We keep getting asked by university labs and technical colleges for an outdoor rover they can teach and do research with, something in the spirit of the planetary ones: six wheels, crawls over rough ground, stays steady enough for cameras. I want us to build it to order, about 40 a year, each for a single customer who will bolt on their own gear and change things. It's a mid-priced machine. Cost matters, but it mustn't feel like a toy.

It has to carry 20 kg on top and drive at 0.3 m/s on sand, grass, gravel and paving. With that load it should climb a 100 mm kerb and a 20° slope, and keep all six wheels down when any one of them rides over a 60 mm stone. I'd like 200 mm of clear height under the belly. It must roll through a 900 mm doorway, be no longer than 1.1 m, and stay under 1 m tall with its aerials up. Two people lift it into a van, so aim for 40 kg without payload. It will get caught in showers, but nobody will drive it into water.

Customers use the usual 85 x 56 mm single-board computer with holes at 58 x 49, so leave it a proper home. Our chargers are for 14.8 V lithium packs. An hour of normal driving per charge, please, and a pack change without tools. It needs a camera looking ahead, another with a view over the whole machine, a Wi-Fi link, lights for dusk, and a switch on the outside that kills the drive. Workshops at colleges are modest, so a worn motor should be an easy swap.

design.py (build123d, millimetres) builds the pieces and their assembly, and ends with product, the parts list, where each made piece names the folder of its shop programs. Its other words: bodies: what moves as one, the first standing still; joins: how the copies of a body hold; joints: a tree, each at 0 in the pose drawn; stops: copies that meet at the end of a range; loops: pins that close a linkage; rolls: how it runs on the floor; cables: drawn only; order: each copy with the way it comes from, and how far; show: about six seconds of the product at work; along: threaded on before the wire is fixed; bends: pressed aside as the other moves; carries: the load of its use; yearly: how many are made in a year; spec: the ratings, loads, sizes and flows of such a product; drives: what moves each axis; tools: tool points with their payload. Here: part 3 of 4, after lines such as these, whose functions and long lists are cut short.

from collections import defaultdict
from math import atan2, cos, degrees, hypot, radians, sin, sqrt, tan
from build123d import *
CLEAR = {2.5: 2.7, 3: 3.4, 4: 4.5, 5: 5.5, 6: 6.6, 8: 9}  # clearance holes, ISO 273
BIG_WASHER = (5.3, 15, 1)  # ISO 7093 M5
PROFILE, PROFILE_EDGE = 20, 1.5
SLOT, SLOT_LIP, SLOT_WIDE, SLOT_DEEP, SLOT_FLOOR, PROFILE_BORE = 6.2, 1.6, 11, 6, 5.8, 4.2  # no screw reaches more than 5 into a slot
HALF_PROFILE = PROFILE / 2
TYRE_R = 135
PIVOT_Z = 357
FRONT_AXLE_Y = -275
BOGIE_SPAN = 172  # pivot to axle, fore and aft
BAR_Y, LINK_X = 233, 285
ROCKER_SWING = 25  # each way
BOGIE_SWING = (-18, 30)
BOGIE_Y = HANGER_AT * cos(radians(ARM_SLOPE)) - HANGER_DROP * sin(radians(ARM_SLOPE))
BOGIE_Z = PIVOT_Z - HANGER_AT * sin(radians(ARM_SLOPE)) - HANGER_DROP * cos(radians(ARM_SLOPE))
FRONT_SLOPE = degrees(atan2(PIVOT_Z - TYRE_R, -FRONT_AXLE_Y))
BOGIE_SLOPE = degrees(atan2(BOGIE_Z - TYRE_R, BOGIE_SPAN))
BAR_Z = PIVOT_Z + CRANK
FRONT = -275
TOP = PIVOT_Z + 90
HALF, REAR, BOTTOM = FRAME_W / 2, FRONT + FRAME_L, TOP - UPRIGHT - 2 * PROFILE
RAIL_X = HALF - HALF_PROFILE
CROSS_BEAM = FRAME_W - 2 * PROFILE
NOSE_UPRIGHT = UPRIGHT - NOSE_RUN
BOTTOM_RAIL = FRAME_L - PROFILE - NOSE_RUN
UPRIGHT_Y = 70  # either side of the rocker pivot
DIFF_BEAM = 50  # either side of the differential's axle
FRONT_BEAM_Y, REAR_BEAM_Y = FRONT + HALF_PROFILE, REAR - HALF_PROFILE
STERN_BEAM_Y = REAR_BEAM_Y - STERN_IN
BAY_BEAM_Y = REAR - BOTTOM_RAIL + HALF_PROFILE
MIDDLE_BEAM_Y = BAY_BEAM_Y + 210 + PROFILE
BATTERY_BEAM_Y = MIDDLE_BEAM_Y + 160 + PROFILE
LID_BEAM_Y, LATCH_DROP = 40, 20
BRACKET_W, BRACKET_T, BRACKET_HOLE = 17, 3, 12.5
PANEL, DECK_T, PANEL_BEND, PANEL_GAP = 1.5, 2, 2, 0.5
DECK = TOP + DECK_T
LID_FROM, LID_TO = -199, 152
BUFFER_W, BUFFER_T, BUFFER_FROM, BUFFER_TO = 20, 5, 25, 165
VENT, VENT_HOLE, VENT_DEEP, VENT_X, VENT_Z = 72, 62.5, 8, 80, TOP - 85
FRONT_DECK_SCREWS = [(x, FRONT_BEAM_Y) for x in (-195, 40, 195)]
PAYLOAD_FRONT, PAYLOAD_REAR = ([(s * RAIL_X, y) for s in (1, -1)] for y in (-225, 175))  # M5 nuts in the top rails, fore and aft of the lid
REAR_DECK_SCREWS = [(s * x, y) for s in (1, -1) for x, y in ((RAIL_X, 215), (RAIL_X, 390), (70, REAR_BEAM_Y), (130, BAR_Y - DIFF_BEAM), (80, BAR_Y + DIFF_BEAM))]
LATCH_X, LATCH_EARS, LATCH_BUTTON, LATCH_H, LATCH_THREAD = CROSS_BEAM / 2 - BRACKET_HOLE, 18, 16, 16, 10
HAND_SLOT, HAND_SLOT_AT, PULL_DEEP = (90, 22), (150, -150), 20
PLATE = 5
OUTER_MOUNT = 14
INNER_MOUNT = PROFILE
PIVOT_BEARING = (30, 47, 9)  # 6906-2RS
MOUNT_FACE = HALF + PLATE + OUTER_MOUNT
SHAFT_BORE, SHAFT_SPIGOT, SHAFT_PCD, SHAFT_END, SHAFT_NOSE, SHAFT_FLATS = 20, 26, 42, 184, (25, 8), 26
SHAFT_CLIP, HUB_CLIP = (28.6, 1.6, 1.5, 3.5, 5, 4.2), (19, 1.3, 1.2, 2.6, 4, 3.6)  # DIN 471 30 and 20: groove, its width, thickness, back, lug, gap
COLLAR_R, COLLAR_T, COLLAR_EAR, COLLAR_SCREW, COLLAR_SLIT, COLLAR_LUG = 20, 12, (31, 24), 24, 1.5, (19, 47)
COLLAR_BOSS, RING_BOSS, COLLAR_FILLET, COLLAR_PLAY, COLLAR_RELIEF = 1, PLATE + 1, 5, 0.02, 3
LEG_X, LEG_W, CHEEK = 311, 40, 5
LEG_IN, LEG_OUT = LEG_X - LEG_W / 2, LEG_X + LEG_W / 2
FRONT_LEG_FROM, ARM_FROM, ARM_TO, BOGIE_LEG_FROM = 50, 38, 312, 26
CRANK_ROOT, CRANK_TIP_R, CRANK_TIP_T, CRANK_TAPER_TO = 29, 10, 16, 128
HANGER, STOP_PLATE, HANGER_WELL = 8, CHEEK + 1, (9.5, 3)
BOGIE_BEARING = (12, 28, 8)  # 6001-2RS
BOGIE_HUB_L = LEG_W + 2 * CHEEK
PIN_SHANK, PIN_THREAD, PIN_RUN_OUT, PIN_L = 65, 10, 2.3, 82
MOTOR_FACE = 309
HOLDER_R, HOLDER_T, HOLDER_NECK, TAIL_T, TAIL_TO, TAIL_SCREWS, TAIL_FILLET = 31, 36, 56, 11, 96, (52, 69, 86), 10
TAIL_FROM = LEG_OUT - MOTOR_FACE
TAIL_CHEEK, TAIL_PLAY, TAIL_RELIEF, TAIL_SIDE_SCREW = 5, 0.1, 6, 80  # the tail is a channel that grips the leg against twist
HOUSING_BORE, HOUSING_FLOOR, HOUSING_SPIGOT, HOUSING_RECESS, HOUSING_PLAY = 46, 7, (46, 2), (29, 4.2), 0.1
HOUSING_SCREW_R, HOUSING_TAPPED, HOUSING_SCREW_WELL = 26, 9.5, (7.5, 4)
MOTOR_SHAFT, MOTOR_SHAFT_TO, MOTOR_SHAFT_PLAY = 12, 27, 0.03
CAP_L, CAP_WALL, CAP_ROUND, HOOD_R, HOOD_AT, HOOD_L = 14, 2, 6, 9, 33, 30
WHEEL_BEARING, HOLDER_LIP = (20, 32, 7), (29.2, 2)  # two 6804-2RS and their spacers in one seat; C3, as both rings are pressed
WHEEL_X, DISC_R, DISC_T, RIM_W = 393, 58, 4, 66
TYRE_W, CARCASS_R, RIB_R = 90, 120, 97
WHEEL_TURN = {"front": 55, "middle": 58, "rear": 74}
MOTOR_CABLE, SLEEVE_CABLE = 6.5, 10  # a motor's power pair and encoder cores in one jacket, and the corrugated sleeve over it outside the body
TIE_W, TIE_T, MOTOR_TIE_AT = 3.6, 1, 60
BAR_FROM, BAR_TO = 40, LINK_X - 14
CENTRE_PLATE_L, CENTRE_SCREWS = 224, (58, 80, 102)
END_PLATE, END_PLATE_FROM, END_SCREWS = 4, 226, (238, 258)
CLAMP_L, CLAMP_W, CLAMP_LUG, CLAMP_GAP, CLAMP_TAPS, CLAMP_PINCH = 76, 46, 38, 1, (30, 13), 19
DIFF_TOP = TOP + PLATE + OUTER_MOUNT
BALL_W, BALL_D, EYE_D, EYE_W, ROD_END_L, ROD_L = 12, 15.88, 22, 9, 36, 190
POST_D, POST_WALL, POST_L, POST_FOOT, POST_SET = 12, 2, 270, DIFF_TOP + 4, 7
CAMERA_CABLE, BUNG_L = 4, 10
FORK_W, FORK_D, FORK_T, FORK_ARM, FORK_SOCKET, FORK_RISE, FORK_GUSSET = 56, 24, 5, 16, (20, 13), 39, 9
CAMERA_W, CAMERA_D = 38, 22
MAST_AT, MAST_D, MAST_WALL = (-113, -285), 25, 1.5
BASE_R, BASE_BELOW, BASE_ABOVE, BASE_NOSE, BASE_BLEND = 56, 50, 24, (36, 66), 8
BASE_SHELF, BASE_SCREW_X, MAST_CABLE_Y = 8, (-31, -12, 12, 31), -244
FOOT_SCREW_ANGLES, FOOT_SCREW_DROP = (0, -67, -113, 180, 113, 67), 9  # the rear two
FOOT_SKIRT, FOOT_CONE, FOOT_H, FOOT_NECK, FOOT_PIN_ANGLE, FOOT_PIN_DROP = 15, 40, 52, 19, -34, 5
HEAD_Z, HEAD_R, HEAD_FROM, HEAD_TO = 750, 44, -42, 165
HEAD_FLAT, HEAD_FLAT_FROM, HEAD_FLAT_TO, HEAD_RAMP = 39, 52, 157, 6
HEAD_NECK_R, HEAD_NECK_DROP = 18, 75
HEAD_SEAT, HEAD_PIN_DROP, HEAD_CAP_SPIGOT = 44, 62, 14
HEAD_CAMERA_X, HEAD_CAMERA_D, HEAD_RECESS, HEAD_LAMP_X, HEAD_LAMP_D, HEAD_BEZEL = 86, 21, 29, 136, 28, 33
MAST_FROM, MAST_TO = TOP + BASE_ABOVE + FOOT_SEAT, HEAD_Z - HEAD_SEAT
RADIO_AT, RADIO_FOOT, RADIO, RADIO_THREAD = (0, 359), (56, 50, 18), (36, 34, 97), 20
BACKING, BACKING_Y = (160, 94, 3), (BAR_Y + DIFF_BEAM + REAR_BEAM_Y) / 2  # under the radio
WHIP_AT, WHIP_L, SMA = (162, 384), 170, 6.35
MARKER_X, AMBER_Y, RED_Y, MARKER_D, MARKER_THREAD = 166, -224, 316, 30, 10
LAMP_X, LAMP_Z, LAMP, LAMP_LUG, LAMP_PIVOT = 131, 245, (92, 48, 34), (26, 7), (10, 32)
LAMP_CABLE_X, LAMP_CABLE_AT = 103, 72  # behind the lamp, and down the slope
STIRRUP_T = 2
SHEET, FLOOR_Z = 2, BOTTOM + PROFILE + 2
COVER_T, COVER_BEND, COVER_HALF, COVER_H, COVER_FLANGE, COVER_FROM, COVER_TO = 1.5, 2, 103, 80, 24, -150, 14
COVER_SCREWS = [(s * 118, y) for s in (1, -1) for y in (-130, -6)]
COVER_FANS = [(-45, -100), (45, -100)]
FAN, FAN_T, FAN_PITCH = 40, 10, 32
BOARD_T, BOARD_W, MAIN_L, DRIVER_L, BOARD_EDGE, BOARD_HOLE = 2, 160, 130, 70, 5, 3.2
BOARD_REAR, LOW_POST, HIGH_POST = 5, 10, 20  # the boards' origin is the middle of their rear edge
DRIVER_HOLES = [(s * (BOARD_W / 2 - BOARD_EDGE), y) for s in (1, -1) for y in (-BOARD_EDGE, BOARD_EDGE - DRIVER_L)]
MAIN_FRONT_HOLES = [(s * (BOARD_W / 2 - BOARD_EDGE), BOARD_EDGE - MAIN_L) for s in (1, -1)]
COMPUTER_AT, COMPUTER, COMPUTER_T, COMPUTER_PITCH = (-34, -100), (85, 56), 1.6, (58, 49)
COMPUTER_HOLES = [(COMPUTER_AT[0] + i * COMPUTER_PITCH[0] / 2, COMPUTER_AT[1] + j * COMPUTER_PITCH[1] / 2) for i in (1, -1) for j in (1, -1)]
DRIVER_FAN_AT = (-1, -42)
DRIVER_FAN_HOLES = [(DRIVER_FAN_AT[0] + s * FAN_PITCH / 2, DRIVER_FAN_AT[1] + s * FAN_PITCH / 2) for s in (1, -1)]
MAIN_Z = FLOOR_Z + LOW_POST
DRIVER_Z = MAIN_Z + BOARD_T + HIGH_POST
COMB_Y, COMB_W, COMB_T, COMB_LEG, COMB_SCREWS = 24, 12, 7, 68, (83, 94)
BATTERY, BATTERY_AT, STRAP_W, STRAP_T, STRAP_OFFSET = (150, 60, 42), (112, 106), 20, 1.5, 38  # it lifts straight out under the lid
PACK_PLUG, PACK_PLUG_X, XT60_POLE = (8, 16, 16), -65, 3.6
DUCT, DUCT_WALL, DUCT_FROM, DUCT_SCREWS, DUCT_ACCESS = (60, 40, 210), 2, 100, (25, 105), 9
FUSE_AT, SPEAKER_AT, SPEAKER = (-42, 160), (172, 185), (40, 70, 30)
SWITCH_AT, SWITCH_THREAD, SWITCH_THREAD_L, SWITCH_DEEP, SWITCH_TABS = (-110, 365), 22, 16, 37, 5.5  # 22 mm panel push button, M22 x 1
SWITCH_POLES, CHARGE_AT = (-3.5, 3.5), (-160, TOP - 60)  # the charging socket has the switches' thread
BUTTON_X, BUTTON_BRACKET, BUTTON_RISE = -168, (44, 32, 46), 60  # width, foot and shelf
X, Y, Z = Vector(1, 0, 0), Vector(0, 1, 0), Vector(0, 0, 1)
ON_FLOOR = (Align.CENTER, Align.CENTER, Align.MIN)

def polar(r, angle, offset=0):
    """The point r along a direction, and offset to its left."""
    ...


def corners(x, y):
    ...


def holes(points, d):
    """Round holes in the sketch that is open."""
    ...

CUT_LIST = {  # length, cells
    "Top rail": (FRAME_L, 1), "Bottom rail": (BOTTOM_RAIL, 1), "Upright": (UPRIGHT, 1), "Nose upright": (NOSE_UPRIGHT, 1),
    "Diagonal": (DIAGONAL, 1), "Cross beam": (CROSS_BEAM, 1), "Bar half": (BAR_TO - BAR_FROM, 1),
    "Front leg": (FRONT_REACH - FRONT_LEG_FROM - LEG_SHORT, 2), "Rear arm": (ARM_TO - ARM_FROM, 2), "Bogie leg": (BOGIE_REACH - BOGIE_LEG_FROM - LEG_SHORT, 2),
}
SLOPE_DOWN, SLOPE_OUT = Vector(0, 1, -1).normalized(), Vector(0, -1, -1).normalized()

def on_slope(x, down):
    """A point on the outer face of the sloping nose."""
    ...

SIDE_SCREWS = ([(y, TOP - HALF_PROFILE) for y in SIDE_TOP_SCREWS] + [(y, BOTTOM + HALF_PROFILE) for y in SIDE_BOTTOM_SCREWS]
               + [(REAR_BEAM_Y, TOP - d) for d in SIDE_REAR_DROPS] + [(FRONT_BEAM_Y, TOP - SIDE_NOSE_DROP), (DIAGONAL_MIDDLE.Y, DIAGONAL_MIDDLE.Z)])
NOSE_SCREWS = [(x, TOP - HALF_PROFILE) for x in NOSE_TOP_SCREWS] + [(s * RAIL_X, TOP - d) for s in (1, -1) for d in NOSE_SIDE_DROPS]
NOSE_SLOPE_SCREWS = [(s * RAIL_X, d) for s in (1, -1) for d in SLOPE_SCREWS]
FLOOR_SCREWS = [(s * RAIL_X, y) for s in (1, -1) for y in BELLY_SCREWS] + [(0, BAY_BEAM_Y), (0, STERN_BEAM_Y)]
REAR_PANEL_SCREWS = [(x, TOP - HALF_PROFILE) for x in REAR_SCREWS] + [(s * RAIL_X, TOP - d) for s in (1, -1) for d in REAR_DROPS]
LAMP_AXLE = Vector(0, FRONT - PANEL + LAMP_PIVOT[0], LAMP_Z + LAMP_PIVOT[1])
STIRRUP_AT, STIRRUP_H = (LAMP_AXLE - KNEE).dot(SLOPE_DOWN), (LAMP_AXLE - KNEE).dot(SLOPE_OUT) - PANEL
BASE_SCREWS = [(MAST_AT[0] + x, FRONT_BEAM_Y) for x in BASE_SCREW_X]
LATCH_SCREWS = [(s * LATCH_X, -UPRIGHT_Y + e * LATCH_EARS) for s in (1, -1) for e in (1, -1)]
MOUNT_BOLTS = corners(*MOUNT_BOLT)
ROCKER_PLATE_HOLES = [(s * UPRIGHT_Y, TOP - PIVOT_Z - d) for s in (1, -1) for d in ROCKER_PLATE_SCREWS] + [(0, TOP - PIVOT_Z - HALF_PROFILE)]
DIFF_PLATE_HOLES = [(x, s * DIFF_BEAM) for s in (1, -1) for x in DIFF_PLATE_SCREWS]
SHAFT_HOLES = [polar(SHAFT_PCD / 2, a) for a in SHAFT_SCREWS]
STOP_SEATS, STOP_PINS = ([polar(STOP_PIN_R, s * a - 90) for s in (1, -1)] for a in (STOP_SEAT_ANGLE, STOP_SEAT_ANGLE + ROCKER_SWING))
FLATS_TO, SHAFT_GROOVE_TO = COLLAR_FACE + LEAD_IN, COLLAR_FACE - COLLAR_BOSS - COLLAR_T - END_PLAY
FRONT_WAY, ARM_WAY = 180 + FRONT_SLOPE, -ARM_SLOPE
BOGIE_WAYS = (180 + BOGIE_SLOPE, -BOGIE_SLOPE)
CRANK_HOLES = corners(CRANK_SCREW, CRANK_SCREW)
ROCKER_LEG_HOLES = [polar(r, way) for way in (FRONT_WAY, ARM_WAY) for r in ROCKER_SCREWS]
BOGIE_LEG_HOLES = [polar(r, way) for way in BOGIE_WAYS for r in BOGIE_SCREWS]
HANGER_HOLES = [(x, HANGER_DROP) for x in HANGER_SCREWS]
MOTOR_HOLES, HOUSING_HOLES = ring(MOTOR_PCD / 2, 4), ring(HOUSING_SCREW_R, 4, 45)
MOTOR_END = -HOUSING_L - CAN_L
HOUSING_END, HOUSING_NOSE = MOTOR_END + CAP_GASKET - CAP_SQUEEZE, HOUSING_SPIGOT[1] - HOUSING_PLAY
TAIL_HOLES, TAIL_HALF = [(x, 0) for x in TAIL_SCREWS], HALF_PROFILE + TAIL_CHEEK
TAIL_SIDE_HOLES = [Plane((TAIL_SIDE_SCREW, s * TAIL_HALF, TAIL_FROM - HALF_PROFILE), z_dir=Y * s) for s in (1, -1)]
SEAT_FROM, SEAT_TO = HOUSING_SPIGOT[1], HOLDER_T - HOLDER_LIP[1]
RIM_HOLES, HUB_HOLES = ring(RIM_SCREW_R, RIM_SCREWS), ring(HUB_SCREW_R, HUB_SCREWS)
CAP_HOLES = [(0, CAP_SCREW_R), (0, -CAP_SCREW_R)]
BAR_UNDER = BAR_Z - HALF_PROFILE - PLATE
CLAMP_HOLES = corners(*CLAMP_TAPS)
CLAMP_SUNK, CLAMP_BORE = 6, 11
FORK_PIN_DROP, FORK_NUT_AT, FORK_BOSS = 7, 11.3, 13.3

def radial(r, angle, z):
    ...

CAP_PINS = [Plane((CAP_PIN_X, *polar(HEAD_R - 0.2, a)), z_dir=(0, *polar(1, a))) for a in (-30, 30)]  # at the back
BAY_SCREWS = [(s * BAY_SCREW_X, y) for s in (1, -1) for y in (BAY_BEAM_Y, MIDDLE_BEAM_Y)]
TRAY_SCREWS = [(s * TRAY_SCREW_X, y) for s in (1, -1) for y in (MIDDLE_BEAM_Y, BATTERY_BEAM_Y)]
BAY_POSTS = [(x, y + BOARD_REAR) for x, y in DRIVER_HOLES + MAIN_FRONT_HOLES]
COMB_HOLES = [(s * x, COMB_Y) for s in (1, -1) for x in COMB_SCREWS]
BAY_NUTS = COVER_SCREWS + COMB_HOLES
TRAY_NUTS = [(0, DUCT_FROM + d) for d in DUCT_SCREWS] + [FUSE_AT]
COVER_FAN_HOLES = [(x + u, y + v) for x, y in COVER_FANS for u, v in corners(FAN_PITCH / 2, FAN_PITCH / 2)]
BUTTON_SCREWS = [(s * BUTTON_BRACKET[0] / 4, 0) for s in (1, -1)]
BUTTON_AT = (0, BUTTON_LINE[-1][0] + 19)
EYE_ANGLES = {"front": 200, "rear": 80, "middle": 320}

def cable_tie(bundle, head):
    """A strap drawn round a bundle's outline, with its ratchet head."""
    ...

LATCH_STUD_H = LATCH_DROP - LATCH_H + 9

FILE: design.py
def make_latch_stud():
    h = LATCH_STUD_H
    with BuildPart() as stud:
        with BuildSketch(Plane.XZ):
            Polygon((0, -LATCH_THREAD), (2, -LATCH_THREAD), (2, 0), (3, 0), (3, h - 4.2), (3.5, h - 4.2), (3.5, h - 3), (2, h), (0, h), align=None)
        revolve(axis=Axis.Z)
        with BuildSketch():
            RegularPolygon(5, 6, major_radius=False)
        extrude(amount=3)
    return stud.part


def make_fan():
    with BuildPart() as fan:
        with BuildSketch():
            RectangleRounded(FAN, FAN, 3)
            holes([(0, 0)], FAN - 2.6)
            holes(corners(FAN_PITCH / 2, FAN_PITCH / 2), 3.5)
        extrude(amount=FAN_T)
        Cylinder(10.5, FAN_T - 1, align=ON_FLOOR)
        with PolarLocations(14.5, 3):
            Box(10, 2, 1.5, align=ON_FLOOR)  # struts
        with PolarLocations(13.8, 7), Locations(Location((0, 0, 5.5), (35, 0, 0))):
            Box(8, 8, 0.8)  # blades
    return fan.part


def make_computer():
    """Single-board computer; the origin lies between its four holes, its sockets look along +x."""
    length, wide = COMPUTER
    with BuildPart() as computer:
        with BuildSketch():
            with Locations((10, 0)):
                RectangleRounded(length, wide, 3)
            holes(corners(COMPUTER_PITCH[0] / 2, COMPUTER_PITCH[1] / 2), CLEAR[2.5])
        extrude(amount=COMPUTER_T)
        with Locations((45, -19, COMPUTER_T), (45, -1, COMPUTER_T), (45, 18, COMPUTER_T)):
            Box(19, 15, 15, align=ON_FLOOR)  # USB and network sockets
        with Locations((0, 24.5, COMPUTER_T)):
            Box(50, 5, 8.5, align=ON_FLOOR)  # pin header
        with Locations((-3, 2, COMPUTER_T)):
            Box(15, 15, 7, align=ON_FLOOR)  # processor and its sink
    return computer.part


def make_battery():
    with BuildPart() as battery:
        Box(*BATTERY, align=ON_FLOOR)
        with Locations((PACK_PLUG_X, 0, BATTERY[2])):
            Box(*PACK_PLUG, align=ON_FLOOR)  # XT60 plug
    return battery.part


def make_strap():
    _, wide, high = BATTERY
    with BuildPart() as strap:
        with BuildSketch(Plane.YZ):
            with Locations((0, (high - SHEET) / 2)):
                RectangleRounded(wide + 2 * STRAP_T, high + SHEET + 2 * STRAP_T, STRAP_T)
                Rectangle(wide, high + SHEET, mode=Mode.SUBTRACT)
        extrude(amount=STRAP_W / 2, both=True)
    return strap.part


def make_fuse_holder():
    with BuildPart() as holder:
        with BuildSketch():
            with Locations((-6, 0)):
                RectangleRounded(24, 14, 2)
            holes([(0, 0)], CLEAR[4])
        extrude(amount=2)
        with Locations((-17, 6, 0)):
            Box(14, 30, 26, align=ON_FLOOR)
    return holder.part


def make_speaker():
    with BuildPart() as speaker:
        Box(*SPEAKER, align=ON_FLOOR)
        fillet(speaker.edges().filter_by(Axis.Z), 5)
        with Locations((0, 0, SPEAKER[2] - 2)):
            Cone(8, 16, 4, mode=Mode.SUBTRACT)
    return speaker.part


def make_arm_tie():
    w, h, side = LEG_W / 2, HALF_PROFILE + 0.5, LEG_W / 2 + SLEEVE_CABLE + 1
    with BuildSketch() as bundle:
        Polygon((-w, -HALF_PROFILE), (w, -HALF_PROFILE), (side - 3, -h), (side, 3 - h), (side, h - 3), (side - 3, h), (w, HALF_PROFILE), (-w, HALF_PROFILE), align=None)
    return cable_tie(bundle.sketch, (w, HALF_PROFILE + 3.5))


# ---------------------------------------------------------------- where each copy stands, and how it goes in

PLACES, BODIES, SLOT_NUTS = defaultdict(list), defaultdict(list, frame=[]), defaultdict(list)
MEMBERS, JOINS, ORDER, CABLES, PLACE_OF = [], [], [], [], {}
SIDES = {"left": 1, "right": -1}
SCREWS = {f"{name} M{d}x{length}": (standard, d, length) for name, standard, sizes in (
    ("Cap screw", "ISO4762", ((2.5, 6), (3, 6), (3, 16), (3, 20), (4, 6), (4, 8), (4, 12), (4, 40), (4, 80), (5, 8), (5, 10), (5, 16), (5, 22), (5, 40), (6, 14), (6, 30),
                              (8, 40), (8, 50), (8, 55))),
    ("Button screw", "ISO7380", ((3, 10), (4, 6), (4, 12), (5, 6), (5, 10), (5, 16))),
    ("Countersunk screw", "ISO10642", ((3, 20), (5, 10), (5, 16))),
    ("Set screw", "ISO4026", ((4, 10),))) for d, length in sizes}
SCREWS |= {"Tapping screw": ("TAPPING", 2.9, 9.5)}


def seat(origin, up=Z, along=None):
    return Location(Plane(origin, x_dir=along, z_dir=up))


def spot(place, *point):
    return (place * Pos(*point)).position


def way_of(place, *way):
    return spot(place, *way) - place.position


def stand(piece, place, body="frame"):
    """One more copy of a piece; gives its name."""
    PLACES[piece].append(place)
    name = f"{piece}-{len(PLACES[piece])}"
    BODIES[body].append(name)
    PLACE_OF[name] = place
    return name


def put(steps, names, way=Z, travel=40, then=()):
    """The next step, with any further moves outward; the first of a list needs no way in."""
    step, way = {"put": names if isinstance(names, list) else [names]}, way.normalized()
    if then:
        step["path"] = [[round(v, 4) for v in move] for move in (way * travel, *then)]
    elif steps:
        step |= {"from": [round(v, 4) for v in way], "travel": travel}
    steps.append(step)
    return names


def aside(name, steps):
    ORDER.append({"group": name, "steps": steps})
    return "@" + name


def drive(steps, fasteners, beyond=2, then=()):
    """Screws and nuts go in along their own axes."""
    lots = defaultdict(list)
    for name in fasteners:
        length = SCREWS.get(name.rpartition("-")[0], (0, 0, 18))[2]
        lots[tuple(round(v, 4) + 0 for v in way_of(PLACE_OF[name], 0, 0, 1)), length].append(name)
    for (way, length), names in lots.items():
        put(steps, names, Vector(way), length + beyond, then)


def member(piece, start, along, body="frame"):
    """A length of profile, with its hammer nuts."""
    place = seat(start, along, Y if abs(along.X) > 0.5 else X)
    name = stand(piece, place, body)
    MEMBERS.append((name, place, *CUT_LIST[piece], body))
    steps = [{"put": [name]}]
    put(steps, SLOT_NUTS[name], along, CUT_LIST[piece][0])
    return aside(name.lower() + " with nuts", steps)


def slot_nut(d, face, out):
    """A hammer nut in the slot behind a point on a profile's face."""
    inside = face - out * SLOT_LIP
    for name, place, length, cells, body in MEMBERS:
        p = (place.inverse() * Pos(inside)).position
        if abs(p.X) < cells * HALF_PROFILE and abs(p.Y) < HALF_PROFILE and 0 < p.Z < length:
            return SLOT_NUTS[name].append(stand(f"Hammer nut M{d}", seat(inside, out, way_of(place, 0, 0, 1)), body))
    raise ValueError(f"no slot at {face}")


def screw(piece, at, out, body="frame"):
    return stand(piece, seat(at, out), body)


def tee(piece, at, out, grip, body="frame"):
    """A screw through a grip into a hammer nut."""
    slot_nut(SCREWS[piece][1], Vector(at) - out * grip, out)
    return screw(piece, at, out, body)


def bearing(name, place, outer_body, inner_body, housing):
    rings = [stand(name + " outer ring", place, outer_body), stand(name + " inner ring", place, inner_body)]
    JOINS.append([rings[0], housing, "press"])
    return rings


def across(s, x, y=0, z=PIVOT_Z, angle=0):
    """A place on one side whose z points outboard, and whose x points along the angle in the side view."""
    return seat((s * x, y, z), X * s, Vector(0, *polar(1, angle)))


def upright_plate(s, x, thickness, y=0, z=PIVOT_Z, angle=0):
    """The place of a flat piece whose inboard face lies at x."""
    return seat((x if s > 0 else -x - thickness, y, z), X, Vector(0, *polar(1, angle)))


def in_side(s, x, point, y=0, z=PIVOT_Z, angle=0):
    u, v = polar(point[0], angle, point[1])
    return Vector(s * x, y + u, z + v)


def bracket(steps, corner, a, b):
    """A corner bracket whose legs run along a and b."""
    put(steps, stand("Corner bracket", seat(corner, a.cross(b), a)), a + b, 15)
    return [tee("Cap screw M4x8", Vector(corner) + leg * BRACKET_HOLE + out * BRACKET_T, out, BRACKET_T) for leg, out in ((a, b), (b, a))]


def side_frame(side, s):
    steps, x, inner_top, inner_bottom = [], s * RAIL_X, TOP - PROFILE, BOTTOM + PROFILE
    knee, chin = Vector(x, FRONT + PROFILE, inner_top - NOSE_UPRIGHT), Vector(x, REAR - BOTTOM_RAIL, inner_bottom)
    put(steps, member("Top rail", (x, FRONT, TOP - HALF_PROFILE), Y))
    for y in (-UPRIGHT_Y, UPRIGHT_Y, REAR_BEAM_Y):
        put(steps, member("Upright", (x, y, inner_bottom), Z), -Z)
    put(steps, member("Nose upright", knee - Y * HALF_PROFILE, Z), -Z)
    put(steps, member("Bottom rail", chin - Z * HALF_PROFILE, Y), -Z)
    angles = (knee, SLOPE_DOWN, Z, -Z), (chin, Y, -SLOPE_DOWN, -Y)
    for corner, a, b, way in angles:
        put(steps, stand("Angle connector", seat(corner, a.cross(b), a)), way, 25)
    put(steps, member("Diagonal", knee + SLOPE_OUT * HALF_PROFILE, SLOPE_DOWN), SLOPE_OUT)
    screws = bracket(steps, (x, FRONT + PROFILE, inner_top), Y, -Z)
    for y, away in ((-UPRIGHT_Y, -Y), (UPRIGHT_Y, Y), (REAR_BEAM_Y, -Y)):
        for z, along in ((inner_top, -Z), (inner_bottom, Z)):
            screws += bracket(steps, Vector(x, y, z) + away * HALF_PROFILE, away, along)
    for corner, a, b, _ in angles:
        normal = a.cross(b).normalized()
        screws += [tee("Cap screw M4x8", corner + leg * BRACKET_HOLE + out * BRACKET_T, out, BRACKET_T) for leg, out in ((a, normal.cross(a)), (b, b.cross(normal)))]
    drive(steps, screws, 16)
    return aside(side + " side frame", steps)


def frame(steps):
    top, bottom = TOP - HALF_PROFILE, BOTTOM + HALF_PROFILE
    beams = [(FRONT_BEAM_Y, top, Y), (BAR_Y - DIFF_BEAM, top, Y), (BAR_Y + DIFF_BEAM, top, Y), (REAR_BEAM_Y, top, -Y),
             (BAY_BEAM_Y, bottom, Y), (MIDDLE_BEAM_Y, bottom, -Y), (BATTERY_BEAM_Y, bottom, Y), (STERN_BEAM_Y, bottom, -Y)]
    lid_beams = [(LID_FROM, top, Y), (LID_BEAM_Y, top, Y), (LID_TO, top, -Y)]

    def fasten(lot, clear):
        ends = [(Vector(s * CROSS_BEAM / 2, y, z) + away * HALF_PROFILE, X * -s, away) for y, z, away in lot for s in (1, -1)]
        drive(steps, [name for end in ends for name in bracket(steps, *end)], 16, [clear * 2 * PROFILE])

    put(steps, side_frame("left", 1))
    for y, z, _ in beams:
        put(steps, member("Cross beam", (-CROSS_BEAM / 2, y, z), X), -X)
    put(steps, side_frame("right", -1), -X)
    for level, clear in ((top, Z), (bottom, -Z)):
        fasten([beam for beam in beams if beam[1] == level], clear)
    for y, z, _ in lid_beams:
        put(steps, member("Cross beam", (-CROSS_BEAM / 2, y, z), X))
    fasten(lid_beams, Z)
    for s in (1, -1):
        corner, inward = Vector(s * CROSS_BEAM / 2, -UPRIGHT_Y, TOP - LATCH_DROP), X * -s
        put(steps, stand("Corner bracket", seat(corner, inward.cross(-Z), inward)), inward, 15)
        drive(steps, [tee("Cap screw M4x8", corner - Z * BRACKET_HOLE + inward * BRACKET_T, inward, BRACKET_T)], 16)
        put(steps, stand("Latch stud", seat(corner + inward * BRACKET_HOLE)), Z, 12)
        drive(steps, [screw("Lock nut M4", corner + inward * BRACKET_HOLE - Z * BRACKET_T, -Z)])


def mount_with_bearing(piece, place, thickness, inner_body, pins=()):
    steps = []
    mount = put(steps, stand(piece, place))
    put(steps, bearing("Pivot bearing", place * Pos(0, 0, thickness - PIVOT_BEARING[2]), "frame", inner_body, mount), way_of(place, 0, 0, 1), 12)
    for pin in pins:
        JOINS.append([put(steps, stand("Stop pin", place * Pos(*pin)), way_of(place, 0, 0, 1), thickness + 2), mount, "press"])
    return aside(mount.lower() + " with bearing", steps)


def pinch(steps, piece, place, boss, shaft, body, then=()):
    """A slit collar and its screw."""
    ring_copy = put(steps, stand(piece, place, body), way_of(place, 0, 0, -1), 28, then)
    drive(steps, [screw("Cap screw M5x22", spot(place, COLLAR_SCREW, COLLAR_EAR[1] / 2, -boss - COLLAR_T / 2), way_of(place, 0, 1, 0), body)], 12, then)
    JOINS.append([ring_copy, shaft, "clamp"])
    return ring_copy

def differential(steps):
    centre = Vector(0, BAR_Y, 0)
    for face, out in ((TOP, Z), (TOP - PROFILE, -Z)):
        if out.Z < 0:
            put(steps, mount_with_bearing("Inner mount", seat(centre + Z * TOP, -Z, X), INNER_MOUNT, "bar"), -Z)
        put(steps, stand("Differential plate", seat(centre + Z * face, out, X)), out)
        drive(steps, [tee("Countersunk screw M5x10", centre + Vector(x, y, face) + out * PLATE, out, PLATE) for x, y in DIFF_PLATE_HOLES])
    put(steps, mount_with_bearing("Outer mount", seat(centre + Z * (TOP + PLATE), Z, X), OUTER_MOUNT, "bar"))
    drive(steps, [screw("Cap screw M8x55", centre + Vector(x, y, DIFF_TOP), Z) for x, y in MOUNT_BOLTS])
    drive(steps, [screw("Lock nut M8", centre + Vector(x, y, TOP - PROFILE - PLATE), -Z) for x, y in MOUNT_BOLTS])

    bar, middle = [], centre + Z * BAR_Z
    axle = put(bar, stand("Axle", Pos(0, BAR_Y, DIFF_TOP), "bar"))
    put(bar, stand("Centre plate", Pos(0, BAR_Y, BAR_UNDER), "bar"))
    for s in (1, -1):
        JOINS.append([put(bar, stand("Clamp half", seat(middle, Z, X * s), "bar"), Y * s), axle, "clamp"])
    drive(bar, [screw("Cap screw M6x30", middle + Vector(CLAMP_PINCH, CLAMP_LUG / 2 - CLAMP_SUNK, 0) * s, Y * s, "bar") for s in (1, -1)])
    for s in (1, -1):
        put(bar, member("Bar half", middle + X * s * BAR_FROM, X * s, "bar"))
    put(bar, stand("Centre plate", Pos(0, BAR_Y, BAR_Z + HALF_PROFILE), "bar"))
    for out in (Z, -Z):
        face = middle + out * (HALF_PROFILE + PLATE)
        put(bar, [stand("End plate", seat(middle + X * s * LINK_X + out * HALF_PROFILE, out, X * s), "bar") for s in (1, -1)], out)
        drive(bar, [screw("Cap screw M6x14", face + Vector(x, y, 0), out, "bar") for x, y in CLAMP_HOLES])
        drive(bar, [tee("Cap screw M5x10", face + X * s * x, out, PLATE, "bar") for s in (1, -1) for x in CENTRE_SCREWS])
        drive(bar, [tee("Cap screw M5x8", middle + out * (HALF_PROFILE + END_PLATE) + X * s * x, out, END_PLATE, "bar") for s in (1, -1) for x in END_SCREWS])
    put(steps, aside("differential bar", bar), Z, 70)
    pinch(steps, "Axle ring", Pos(0, BAR_Y, TOP - INNER_MOUNT), RING_BOSS, axle, "bar")


def rocker_bearings(steps, side, s):
    body = side + " rocker"
    put(steps, stand("Rocker plate", upright_plate(s, HALF, PLATE)), X * s)
    drive(steps, [tee("Button screw M5x10", in_side(s, HALF + PLATE, p), X * s, PLATE) for p in ROCKER_PLATE_HOLES])
    put(steps, mount_with_bearing("Outer mount", across(s, HALF + PLATE), OUTER_MOUNT, body), X * s)
    put(steps, mount_with_bearing("Inner mount", seat((s * HALF, 0, PIVOT_Z), X * -s, Y * -s), INNER_MOUNT, body, STOP_PINS), X * -s)
    drive(steps, [screw("Cap screw M8x55", in_side(s, MOUNT_FACE, p), X * s) for p in MOUNT_BOLTS])
    drive(steps, [screw("Lock nut M8", in_side(s, HALF - INNER_MOUNT, p), X * -s) for p in MOUNT_BOLTS])
    return sorted((name for name in PLACE_OF if name.startswith("Stop pin") and PLACE_OF[name].position.X * s > 0), key=lambda name: PLACE_OF[name].position.Y)


def via(body, point, way):
    return [body, [round(v, 2) for v in Vector(point)], [round(v, 3) for v in Vector(way).normalized()]]


def cable(d, *through, finish="black rubber"):
    CABLES.append({"d": d, "finish": finish, "through": list(through)})


def tie(steps, piece, place, body, around):
    name = stand(piece, place, body)
    steps.append({"put": [name], "in_place": "tied"})
    JOINS.append([name, around, "tie"])


WHEELS = {}


def wheel_drive(steps, side, s, which, body, y, leg_angle, hood_angle):
    """Holder, hub and housed gearmotor at the foot of a leg that rises at leg_angle."""
    unit, cup, axle, wheel, out, wide = [], [], [], f"{side} {which} wheel", X * s, WHEEL_BEARING[2]
    place, spin = across(s, MOTOR_FACE, y, TYRE_R, leg_angle), across(s, MOTOR_FACE, y, TYRE_R, 90 - WHEEL_TURN[which])
    housing = put(cup, stand("Motor housing", place, body))
    motor = put(cup, [stand("Gearmotor", place, body), stand("Gearmotor shaft", spin, wheel)], -out, MOTOR_SHAFT_TO - HOUSING_END + 5)
    drive(cup, [screw("Cap screw M4x12", spot(place, *p, HOUSING_NOSE - HOUSING_RECESS[1]), out, body) for p in MOTOR_HOLES])
    cap = across(s, MOTOR_FACE + MOTOR_END, y, TYRE_R, hood_angle)
    put(cup, stand("Cap gasket", cap, body), -out, 15)
    put(cup, stand("Motor cap", cap, body), -out, 30)
    drive(cup, [screw("Countersunk screw M3x20", spot(cap, *p, -CAP_L), -out, body) for p in CAP_HOLES])
    tie(cup, "Motor tie", across(s, MOTOR_FACE - MOTOR_TIE_AT, y, TYRE_R, hood_angle), body, housing)
    hub = put(axle, stand("Wheel hub", spin, wheel))
    JOINS.append([put(axle, stand("Hub seal", spin * Pos(0, 0, HOLDER_T), wheel), -out, 45), hub, "press"])

    # The hub is pressed into the outer bearing while a tube backs its inner ring; a flat ring then presses both rings of the inner bearing down on their spacers.
    holder = put(unit, stand("Motor holder", place, body))
    outboard = put(unit, bearing("Wheel bearing", place * Pos(0, 0, SEAT_TO - wide), body, wheel, holder), -out, HOLDER_T)
    put(unit, aside(f"{side} {which} hub", axle), out, HOLDER_T + 5)
    put(unit, [stand("Wheel spacer", place * Pos(0, 0, SEAT_FROM + wide), body), stand("Hub spacer", spin * Pos(0, 0, SEAT_FROM + wide), wheel)], -out, HOLDER_T)
    inboard = put(unit, bearing("Wheel bearing", place * Pos(0, 0, SEAT_FROM), body, wheel, holder), -out, 2 * wide)
    JOINS.extend([hub, rings[1], "press"] for rings in (inboard, outboard))
    JOINS.append([put(unit, stand("Hub circlip", spin * Pos(0, 0, SEAT_FROM - HUB_CLIP[2]), wheel), -out, 6), hub, "snap"])
    # The housing has play in the holder: the shaft in the hub centres it before its screws are tightened.
    put(unit, aside(f"{side} {which} motor", cup), -out, MOTOR_SHAFT_TO + 5)
    drive(unit, [screw("Cap screw M4x40", spot(place, *p, HOLDER_T - HOUSING_SCREW_WELL[1]), out, body) for p in HOUSING_HOLES])
    put(steps, aside(f"{side} {which} drive", unit), way_of(place, -1, 0, 0), 70)
    drive(steps, [tee("Countersunk screw M5x16", spot(place, *p, TAIL_FROM + TAIL_T), out, TAIL_T, body) for p in TAIL_HOLES])
    drive(steps, [tee("Countersunk screw M5x10", spot(place, *p.origin), way_of(place, *p.z_dir), TAIL_CHEEK, body) for p in TAIL_SIDE_HOLES])
    WHEELS[wheel] = {"on": body, "at": [s * WHEEL_X, y, TYRE_R], "motor": motor, "housing": housing, "side": s, "turn": 90 - WHEEL_TURN[which], "hood": hood_angle}


def road_wheel(steps, wheel):
    w, unit = WHEELS[wheel], []
    s, y = w["side"], w["at"][1]
    place, out = across(s, WHEEL_X, y, TYRE_R, w["turn"]), X * s
    rim = put(unit, stand("Rim", place * Pos(0, 0, -RIM_W / 2), wheel))
    w["tyre"] = put(unit, stand("Tyre", across(1, s * WHEEL_X, y, TYRE_R, w["turn"] + 4), wheel), out, TYRE_W)
    JOINS.append([w["tyre"], rim, "press"])
    put(unit, stand("Outer disc", place * Pos(0, 0, RIM_W / 2), wheel), out)
    put(unit, stand("Inner disc", place * Pos(0, 0, -RIM_W / 2 - DISC_T), wheel), -out)
    drive(unit, [screw("Cap screw M4x80", spot(place, *p, RIM_W / 2 + DISC_T), out, wheel) for p in RIM_HOLES])
    drive(unit, [screw("Lock nut M4", spot(place, *p, -RIM_W / 2 - DISC_T), -out, wheel) for p in RIM_HOLES])
    put(steps, aside(wheel, unit), out, TYRE_W)
    drive(steps, [screw("Cap screw M4x12", spot(place, *p, RIM_W / 2 + DISC_T), out, wheel) for p in HUB_HOLES])


def leg(piece, s, start, angle, body, y=0, z=PIVOT_Z):
    return member(piece, in_side(s, LEG_X, (start, 0), y, z, angle), Vector(0, *polar(1, angle)), body)


def bogie(side, s):
    steps, hub_steps, body, out, pivot = [], [], side + " bogie", X * s, (BOGIE_Y, BOGIE_Z)
    hub = put(hub_steps, stand("Bogie hub", across(s, LEG_X, *pivot), body))
    for end in (1, -1):
        place = seat((s * LEG_X + end * (BOGIE_HUB_L / 2 - BOGIE_BEARING[2]), *pivot), X * end)
        put(hub_steps, bearing("Bogie bearing", place, body, side + " rocker", hub), X * end, 12)
        if end > 0:
            put(hub_steps, stand("Bearing sleeve", seat(place.position, -X), side + " rocker"), -X, BOGIE_HUB_L)
    cheek = put(steps, stand("Bogie cheek", upright_plate(s, LEG_OUT, CHEEK, *pivot), body))
    put(steps, aside(side + " bogie hub", hub_steps), -out)
    for way in BOGIE_WAYS:
        put(steps, leg("Bogie leg", s, BOGIE_LEG_FROM, way, body, *pivot), -out)
    put(steps, stand("Bogie cheek", upright_plate(s, LEG_IN - CHEEK, CHEEK, *pivot), body), -out)
    for x, way in ((LEG_OUT + CHEEK, out), (LEG_IN - CHEEK, -out)):
        drive(steps, [tee("Cap screw M5x10", in_side(s, x, p, *pivot), way, CHEEK, body) for p in BOGIE_LEG_HOLES])
    wheel_drive(steps, side, s, "middle", body, BOGIE_Y - BOGIE_SPAN, BOGIE_SLOPE, BOGIE_SLOPE + 135)
    wheel_drive(steps, side, s, "rear", body, BOGIE_Y + BOGIE_SPAN, 180 - BOGIE_SLOPE, 135 - BOGIE_SLOPE)
    return aside(body, steps), cheek


STOPS = []
FRONT_TIE_AT, ARM_TIE_AT = 155, 165
BOOT_TURN = {"left": 0, "right": 2 * EYE_ANGLES["rear"]}  # brings each boot's holes to the cables' lanes


def suspension(main, side, s, pins):
    steps, cheek_steps, body, out, pivot = [], [], side + " rocker", X * s, (BOGIE_Y, BOGIE_Z, ARM_WAY)
    put(steps, stand("Inner cheek", upright_plate(s, LEG_IN - CHEEK, CHEEK), body))
    shaft = put(steps, stand("Rocker shaft", across(s, MOUNT_FACE), body), -out)
    drive(steps, [screw("Cap screw M5x16", in_side(s, LEG_IN, p), out, body) for p in SHAFT_HOLES])
    put(steps, stand("Crank", upright_plate(s, LEG_X, 0), body), out)
    put(steps, leg("Front leg", s, FRONT_LEG_FROM, FRONT_WAY, body), out)
    put(steps, leg("Rear arm", s, ARM_FROM, ARM_WAY, body), out)
    cheek = put(cheek_steps, stand("Outer cheek", upright_plate(s, LEG_OUT, CHEEK), body))
    JOINS.append([put(cheek_steps, stand("Eye grommet", upright_plate(s, LEG_OUT, CHEEK) * Pos(0, 0, CHEEK), body), out, 12), cheek, "snap"])
    put(steps, aside(cheek.lower() + " with grommet", cheek_steps), out)
    for x, way in ((LEG_OUT + CHEEK, out), (LEG_IN - CHEEK, -out)):
        drive(steps, [screw("Cap screw M5x16", in_side(s, x, p), way, body) for p in CRANK_HOLES])
        drive(steps, [tee("Cap screw M5x10", in_side(s, x, p), way, CHEEK, body) for p in ROCKER_LEG_HOLES])
    wheel_drive(steps, side, s, "front", body, FRONT_AXLE_Y, FRONT_SLOPE, FRONT_SLOPE + 45)

    def hanger(packed_from, foot, way):
        plate = put(steps, stand("Stop plate", upright_plate(s, packed_from, STOP_PLATE, *pivot), body), way)
        place, left = seat(in_side(s, foot, (0, 0), *pivot), way, Vector(0, *polar(way.X, ARM_WAY))), HANGER - HANGER_WELL[1]
        put(steps, stand("Hanger", place, body), way)
        drive(steps, [tee("Cap screw M5x16", spot(place, *p, left), way, STOP_PLATE + left, body) for p in HANGER_HOLES])
        return plate

    outside, inside = LEG_OUT + STOP_PLATE + HANGER, LEG_IN - STOP_PLATE - HANGER
    stop = hanger(LEG_OUT, LEG_OUT + STOP_PLATE, out)
    put(steps, stand("Bogie pin", across(s, outside, *pivot), body), out, PIN_L + 2)
    put(steps, stand("Shim", across(s, LEG_OUT + CHEEK, *pivot), body), -out, PIN_L)
    swinging, bogie_cheek = bogie(side, s)
    put(steps, swinging, -out, PIN_L)
    put(steps, stand("Shim", across(s, LEG_IN - STOP_PLATE, *pivot), body), -out)
    hanger(LEG_IN - STOP_PLATE, LEG_IN - STOP_PLATE, -out)
    drive(steps, [screw("Lock nut M10", (s * inside, BOGIE_Y, BOGIE_Z), -out, body)])
    JOINS.append([put(steps, stand("Pivot seal", across(s, MOUNT_FACE), body), -out, 70), shaft, "press"])
    number = (3 - s) // 2
    tie(steps, "Leg tie", seat(in_side(s, LEG_X, (FRONT_TIE_AT, 0), angle=FRONT_WAY), Vector(0, *polar(1, FRONT_WAY)), X), body, f"Front leg-{number}")
    tie(steps, "Arm tie", seat(in_side(s, LEG_X, (ARM_TIE_AT, 0), angle=ARM_WAY), Vector(0, *polar(-s, ARM_WAY)), out), body, f"Rear arm-{number}")
    put(main, aside(side + " suspension", steps), out, 170)
    stop_collar = pinch(main, "Stop collar", across(s, HALF - INNER_MOUNT, angle=90 - 90 * s), COLLAR_BOSS, shaft, body, [-out * 40 - Y * 60, Z * 150])
    JOINS.append([put(main, stand("Shaft circlip", across(s, MOUNT_FACE + SHAFT_GROOVE_TO - SHAFT_CLIP[2]), body), -out, 15), shaft, "snap"])
    JOINS.append([put(main, stand("Cable boot", across(s, SHAFT_END, angle=BOOT_TURN[side]), body), -out, 15), shaft, "press"])
    STOPS.extend({"joint": body, "at": at, "between": [stop_collar, pin]} for at, pin in zip((-ROCKER_SWING, ROCKER_SWING), pins))
    STOPS.extend({"joint": side + " bogie", "at": at, "between": [bogie_cheek, stop]} for at in BOGIE_SWING)


def link(main, side, s):
    steps, body, rocker = [], side + " link", side + " rocker"
    front, rear = Vector(s * LINK_X, 0, BAR_Z), Vector(s * LINK_X, BAR_Y, BAR_Z)
    put(steps, stand("Link rod", seat(front + Y * (BAR_Y + ROD_L) / 2, Y), body))
    for ball, way, x_way, carrier in ((front, -Y, Z, rocker), (rear, Y, X, "bar")):
        put(steps, stand("Jam nut M8", seat(ball - way * ROD_END_L, -way, x_way), body), way, 22)
        put(steps, [stand("Rod end", seat(ball, way, x_way), body), stand("Rod end ball", seat(ball, way, x_way), carrier)], way, 18)
    put(main, aside(body, steps), -Y, 30)
    put(main, [stand("Bar spacer", seat(rear + out * BALL_W / 2, out), "bar") for out in (Z, -Z)], X * s, 25)
    put(main, stand("Crank spacer", seat(front + X * s * BALL_W / 2, X * s), rocker), Z, 25)
    drive(main, [screw("Cap screw M8x40", rear + Z * (HALF_PROFILE + END_PLATE), Z, "bar"), screw("Cap screw M8x50", front - X * s * BALL_W / 2, X * -s, rocker)])
    drive(main, [screw("Lock nut M8", rear - Z * (HALF_PROFILE + END_PLATE), -Z, "bar"), screw("Lock nut M8", (s * (LEG_X + CRANK_TIP_T / 2), 0, BAR_Z), X * s, rocker)])


BUTTON_PLACE = Pos(BUTTON_X, BAY_BEAM_Y, FLOOR_Z - SHEET) * Rot(Z=180)  # the button stands under the lid's opening


def electronics_bay(main):
    steps, boards, over = [], [], []
    main_top, driver_top, rear = MAIN_Z + BOARD_T, DRIVER_Z + BOARD_T, Vector(0, BOARD_REAR, 0)

    def at(points, z):
        return [rear + Vector(x, y, z) for x, y in points]

    floor = put(steps, stand("Bay floor", Pos(0, 0, FLOOR_Z - SHEET)))
    JOINS.extend([nut, floor, "press"] for nut in put(steps, [screw("Clinch nut M4", (x, y, FLOOR_Z - SHEET), -Z) for x, y in BAY_NUTS], -Z, 5))
    put(steps, [stand("Standoff M3x10", Pos(x, y, FLOOR_Z)) for x, y in BAY_POSTS])
    drive(steps, [screw("Cap screw M3x6", (x, y, FLOOR_Z - SHEET), -Z) for x, y in BAY_POSTS])
    put(boards, stand("Main board", Pos(0, BOARD_REAR, MAIN_Z)))
    put(boards, [stand("Standoff M2.5x20", Pos(p)) for p in at(COMPUTER_HOLES, main_top)])
    drive(boards, [screw("Cap screw M2.5x6", p, -Z) for p in at(COMPUTER_HOLES, MAIN_Z)])
    put(boards, stand("Computer", Pos(at([COMPUTER_AT], DRIVER_Z)[0])))
    drive(boards, [screw("Cap screw M2.5x6", p, Z) for p in at(COMPUTER_HOLES, DRIVER_Z + COMPUTER_T)])
    put(steps, aside("main board with computer", boards))
    drive(steps, [screw("Cap screw M3x6", p, Z) for p in at(MAIN_FRONT_HOLES, main_top)])
    put(steps, [stand("Stud standoff M3x20", Pos(p)) for p in at(DRIVER_HOLES, main_top)])
    put(over, stand("Driver board", Pos(0, BOARD_REAR, DRIVER_Z)))
    put(over, [stand("Standoff M3x20", Pos(p)) for p in at(DRIVER_FAN_HOLES, driver_top)])
    drive(over, [screw("Cap screw M3x6", p, -Z) for p in at(DRIVER_FAN_HOLES, DRIVER_Z)])
    put(over, stand("Driver fan", Pos(at([DRIVER_FAN_AT], driver_top + HIGH_POST)[0])))
    drive(over, [screw("Cap screw M3x16", p, Z) for p in at(DRIVER_FAN_HOLES, driver_top + HIGH_POST + FAN_T)])
    put(steps, aside("driver board with fan", over))
    drive(steps, [screw("Cap screw M3x6", p, Z) for p in at(DRIVER_HOLES, driver_top)])
    put(steps, [stand("Cable comb", seat((0, COMB_Y, FLOOR_Z), Z, X * s)) for s in (1, -1)])
    drive(steps, [screw("Cap screw M4x12", (x, y, FLOOR_Z + COMB_T), Z) for x, y in COMB_HOLES])
    put(main, aside("electronics bay", steps), Z, 20)
    drive(main, [tee("Cap screw M4x6", (x, y, FLOOR_Z), Z, SHEET) for x, y in BAY_SCREWS])

    steps = []
    put(steps, stand("Button bracket", BUTTON_PLACE))
    put(steps, stand("Light button", BUTTON_PLACE * Pos(*BUTTON_AT, BUTTON_RISE + SHEET) * Rot(Z=90)), Z, 45)
    put(steps, stand("Switch nut", seat(spot(BUTTON_PLACE, *BUTTON_AT, BUTTON_RISE), -Z, Y)), -Z, 45)
    put(main, aside("light button", steps), Z, 20)
    drive(main, [tee("Cap screw M4x6", spot(BUTTON_PLACE, *p, SHEET), Z, SHEET) for p in BUTTON_SCREWS])


def bay_cover(main):
    """It comes down through the lid's opening once every lead is on its terminal."""
    steps, fan_z = [], FLOOR_Z + COVER_H - COVER_T - FAN_T
    put(steps, stand("Bay cover", Pos(0, 0, FLOOR_Z)))
    put(steps, [stand("Bay fan", Pos(x, y, fan_z)) for x, y in COVER_FANS], -Z)
    drive(steps, [screw("Cap screw M3x20", (x, y, FLOOR_Z + COVER_H), Z) for x, y in COVER_FAN_HOLES])
    drive(steps, [screw("Lock nut M3", (x, y, fan_z), -Z) for x, y in COVER_FAN_HOLES])
    put(main, aside("bay cover with fans", steps), Z, DECK - FLOOR_Z + 5)
    drive(main, [screw("Cap screw M4x8", (x, y, FLOOR_Z + COVER_T), Z) for x, y in COVER_SCREWS])


def battery_bay(main):
    steps = []
    plate = put(steps, stand("Battery plate", Pos(0, 0, FLOOR_Z - SHEET)))
    JOINS.extend([nut, plate, "press"] for nut in put(steps, [screw("Clinch nut M4", (x, y, FLOOR_Z - SHEET), -Z) for x, y in TRAY_NUTS], -Z, 5))
    put(steps, stand("Duct", seat((0, DUCT_FROM, FLOOR_Z + DUCT[1] / 2), Y, -X)))
    put(steps, stand("Fuse holder", Pos(*FUSE_AT, FLOOR_Z)))
    put(steps, [screw("Cap screw M4x8", (x, y, FLOOR_Z + DUCT_WALL), Z) for x, y in TRAY_NUTS], Z, DUCT[1] + 10)
    JOINS.extend([name, plate, "glue"] for name in put(steps, [stand("Speaker", Pos(s * SPEAKER_AT[0], SPEAKER_AT[1], FLOOR_Z)) for s in (1, -1)]))  # they sit on adhesive hook-and-loop pads and pull off
    put(main, aside("battery bay", steps), Z, 20)
    drive(main, [tee("Cap screw M4x6", (x, y, FLOOR_Z), Z, SHEET) for x, y in TRAY_SCREWS], 60)
    return plate


def battery(main, plate):
    pack = put(main, stand("Battery", Pos(*BATTERY_AT, FLOOR_Z)), Z, DECK - FLOOR_Z + 5)
    for s in (1, -1):
        tie(main, "Battery strap", Pos(BATTERY_AT[0] + s * STRAP_OFFSET, BATTERY_AT[1], FLOOR_Z), "frame", pack)  # it closes by hook and loop
        JOINS.append([JOINS[-1][0], plate, "tie"])


def panel_screws(steps, points, out, sheet=PANEL):
    drive(steps, [tee("Button screw M4x6", p, out, sheet) for p in points])


def deck_screws(steps, points, payload_points):
    """A payload's own screws take the place of the four M5."""
    panel_screws(steps, [(x, y, DECK) for x, y in points], Z, DECK_T)
    drive(steps, [tee("Button screw M5x6", (x, y, DECK), Z, DECK_T) for x, y in payload_points])


def marker(steps, colour, x, y):
    place = Pos(x, y, DECK)
    put(steps, [stand(colour + " marker", place), stand(colour + " marker lens", place)], Z, 20)
    drive(steps, [screw("Thin nut M10", (x, y, TOP), -Z)])


def walls(main):
    steps = []
    pan = put(steps, stand("Belly pan", Pos(0, 0, BOTTOM)))
    for s in (1, -1):
        foot, lens, grip = on_slope(s * LAMP_X, STIRRUP_AT), seat((s * LAMP_X, FRONT - PANEL, LAMP_Z), -Y, X), LAMP_LUG[0] / 2 + STIRRUP_T
        hole = on_slope(s * LAMP_CABLE_X, LAMP_CABLE_AT)
        drive(steps, [screw("Cable gland", hole - SLOPE_OUT * PANEL, -SLOPE_OUT), screw("Gland nut", hole, SLOPE_OUT)])
        put(steps, stand("Headlight stirrup", seat(foot, SLOPE_OUT, X)), SLOPE_OUT)
        drive(steps, [screw("Button screw M5x16", foot + SLOPE_OUT * STIRRUP_T, SLOPE_OUT)])
        for piece, under in (("Large washer M5", PANEL), ("Lock nut M5", PANEL + BIG_WASHER[2])):
            drive(steps, [screw(piece, foot - SLOPE_OUT * under, -SLOPE_OUT)])
        put(steps, [stand("Headlight", lens), stand("Headlight lens", lens)], SLOPE_OUT)
        drive(steps, [screw("Cap screw M5x40", LAMP_AXLE + X * (s * LAMP_X + grip), X), screw("Lock nut M5", LAMP_AXLE + X * (s * LAMP_X - grip), -X)])
    put(main, aside("belly pan with headlights", steps), SLOPE_OUT)
    panel_screws(main, [(x, FRONT - PANEL, z) for x, z in NOSE_SCREWS], -Y)
    panel_screws(main, [on_slope(x, d) for x, d in NOSE_SLOPE_SCREWS], SLOPE_OUT)
    panel_screws(main, [(x, y, BOTTOM - PANEL) for x, y in FLOOR_SCREWS], -Z)
    steps, face = [], REAR + PANEL
    panel = put(steps, stand("Rear panel", seat((0, REAR, BOTTOM), Y, -X)))
    JOINS.extend([name, panel, "snap"] for name in put(steps, [stand("Vent", seat((s * VENT_X, face, VENT_Z), Y, -X)) for s in (1, -1)], Y, 12))
    put(steps, stand("Charge socket", seat((CHARGE_AT[0], face, CHARGE_AT[1]), Y, -X)), Y, 30)
    put(steps, stand("Switch nut", seat((CHARGE_AT[0], REAR, CHARGE_AT[1]), -Y, X)), -Y, 30)
    put(main, aside("rear panel with vents", steps), Y)
    panel_screws(main, [(x, REAR + PANEL, z) for x, z in REAR_PANEL_SCREWS], Y)
    for s in (1, -1):
        put(main, stand("Side panel", upright_plate(s, HALF, PANEL)), X * s)
        panel_screws(main, [(s * (HALF + PANEL), y, z) for y, z in SIDE_SCREWS], X * s)
        # Where rocker and bogie swing far together, the middle motor housing lands on this rubber.
        JOINS.append([put(main, stand("Buffer", Pos(s * RAIL_X, BUFFER_FROM, BOTTOM - PANEL)), -Z, 10), pan, "glue"])


def rear_deck(main):
    steps = []
    put(steps, stand("Rear deck", Pos(0, 0, TOP)))
    for s in (1, -1):
        marker(steps, "Red", s * MARKER_X, RED_Y)
    put(steps, stand("Main switch", Pos(*SWITCH_AT, DECK)), Z, 45)
    put(steps, stand("Radio foot", Pos(*RADIO_AT, DECK)))
    radio = Pos(*RADIO_AT, DECK + RADIO_FOOT[2])
    put(steps, stand("Radio", radio))
    put(steps, stand("Backing plate", Pos(0, BACKING_Y, TOP - BACKING[2])), -Z, 20)
    put(steps, [screw("Switch nut", (*SWITCH_AT, TOP), -Z), screw("Radio nut", (*RADIO_AT, TOP - BACKING[2]), -Z)], -Z, 45)
    put(steps, stand("SMA socket", Pos(*WHIP_AT, DECK)), -Z, 15)
    put(steps, stand("SMA nut", Pos(*WHIP_AT, DECK)), Z, 15)
    put(main, aside("rear deck", steps), Z, 50)
    deck_screws(main, REAR_DECK_SCREWS, PAYLOAD_REAR)
    return radio * Pos(0, 0, RADIO[2])


def front_deck(main):
    steps = []
    deck = put(steps, stand("Front deck", Pos(0, 0, TOP)))
    JOINS.append([put(steps, stand("Deck grommet", Pos(MAST_AT[0], MAST_CABLE_Y, DECK)), Z, 8), deck, "snap"])
    for s in (1, -1):
        marker(steps, "Amber", s * MARKER_X, AMBER_Y)
    put(main, aside("front deck", steps))
    deck_screws(main, FRONT_DECK_SCREWS, PAYLOAD_FRONT)


def lid(main):
    steps = []
    panel = put(steps, stand("Lid", Pos(0, 0, TOP)))
    JOINS.extend([name, panel, "snap"] for name in put(steps, [stand("Flush pull", Pos(s * HAND_SLOT_AT[0], HAND_SLOT_AT[1], DECK)) for s in (1, -1)], Z, 25))
    latches = put(steps, [stand("Latch", seat((s * LATCH_X, -UPRIGHT_Y, TOP), Z, Y)) for s in (1, -1)], -Z)
    drive(steps, [screw("Button screw M4x12", (x, y, DECK), Z) for x, y in LATCH_SCREWS])
    drive(steps, [screw("Lock nut M4", (x, y, TOP - 3), -Z) for x, y in LATCH_SCREWS])
    put(main, aside("lid", steps), Z, 25)
    # The latches let go when their buttons are pressed, and the lid lifts off to give way to pack, fuse, boards and light button
    JOINS.extend([name, f"Latch stud-{k}", "snap"] for k, name in enumerate(latches, 1))


def tapping(steps, place, planes):
    drive(steps, [stand("Tapping screw", place * Location(plane)) for plane in planes])


def front_mast(main):
    base, foot, head, steps, barrel = Pos(*MAST_AT, TOP), Pos(*MAST_AT, TOP + BASE_ABOVE), Pos(*MAST_AT, HEAD_Z), [], []
    put(main, stand("Mast base", base), Z, 60)
    drive(main, [screw("Large washer M5", (x, y, DECK + BASE_SHELF), Z) for x, y in BASE_SCREWS])
    drive(main, [tee("Cap screw M5x16", (x, y, DECK + BASE_SHELF + BIG_WASHER[2]), Z, DECK_T + BASE_SHELF + BIG_WASHER[2]) for x, y in BASE_SCREWS])
    shell = put(barrel, stand("Head", head))
    lens, lamp = (seat(spot(head, x, -HEAD_FLAT, 0), -Y) for x in (HEAD_CAMERA_X, HEAD_LAMP_X))
    JOINS.append([put(barrel, stand("Head camera", lens), -Y), shell, "glue"])  # camera and lamp are bedded in silicone, which seals them and can be cut
    JOINS.append([put(barrel, [stand("Head lamp", lamp), stand("Head lamp lens", lamp)], -Y)[0], shell, "glue"])
    put(barrel, stand("Head cap", head), -X, 20)
    tapping(barrel, head, CAP_PINS)
    put(steps, stand("Mast foot", foot))
    put(steps, stand("Mast", Pos(*MAST_AT, MAST_FROM)), Z, FOOT_H)
    tapping(steps, foot, [radial(FOOT_NECK - 0.5, FOOT_PIN_ANGLE, FOOT_H - FOOT_PIN_DROP)])
    put(steps, aside("head", barrel))
    tapping(steps, head, [radial(HEAD_NECK_R - 0.5, 90, -HEAD_PIN_DROP)])
    put(main, aside("front mast", steps))
    tapping(main, base, [radial(BASE_R - 0.2, a, BASE_ABOVE - FOOT_SCREW_DROP) for a in FOOT_SCREW_ANGLES])


def camera_post(main):
    steps, holder, top = [], [], Vector(0, BAR_Y, POST_FOOT + POST_L)
    put(holder, stand("Camera fork", Pos(top), "bar"))
    put(holder, stand("Lock nut M4", seat(top + Vector(0, FORK_NUT_AT, -FORK_PIN_DROP), -Y, Z), "bar"), -Z, 15)
    put(holder, stand("Post camera", Pos(top + Z * FORK_RISE), "bar"))
    drive(holder, [screw("Button screw M3x10", top + Vector(s * (CAMERA_W / 2 + 0.1 + FORK_T), 0, FORK_RISE), X * s, "bar") for s in (1, -1)])
    post = put(steps, stand("Camera post", Pos(0, BAR_Y, POST_FOOT), "bar"))
    JOINS.append([put(steps, stand("Post bung", Pos(top - Z * BUNG_L), "bar"), Z, BUNG_L + 2), post, "press"])
    put(steps, aside("camera holder", holder))
    drive(steps, [screw("Cap screw M4x8", top + Vector(0, POST_D / 2 + 8, -FORK_PIN_DROP), Y, "bar")])
    put(main, aside("camera post", steps), Z, 60)
    drive(main, [screw("Set screw M4x10", (0, BAR_Y + POST_D / 2 + 10, POST_FOOT + POST_SET), Y, "bar")])


def build_up():
    steps = []
    frame(steps)
    aerial = rear_deck(steps)
    differential(steps)
    pins = {side: rocker_bearings(steps, side, s) for side, s in SIDES.items()}
    electronics_bay(steps)
    plate = battery_bay(steps)
    walls(steps)
    for side, s in SIDES.items():
        suspension(steps, side, s, pins[side])
        link(steps, side, s)
    for wheel in WHEELS:
        road_wheel(steps, wheel)
    front_deck(steps)
    front_mast(steps)
    camera_post(steps)
    put(steps, [stand("Antenna plug", aerial), stand("Antenna", aerial)], Z, 15)
    put(steps, stand("Whip", Pos(*WHIP_AT, DECK)), Z, 15)
    bay_cover(steps)
    battery(steps, plate)
    lid(steps)
    ORDER.extend(steps)


build_up()

# ---------------------------------------------------------------- cables

MAIN_TOP, DRIVER_TOP = MAIN_Z + BOARD_T, DRIVER_Z + BOARD_T
PLUG_IN = 4  # a lead ends this far inside its plug
RED, GREY = "#c0281e plastic", "grey plastic"
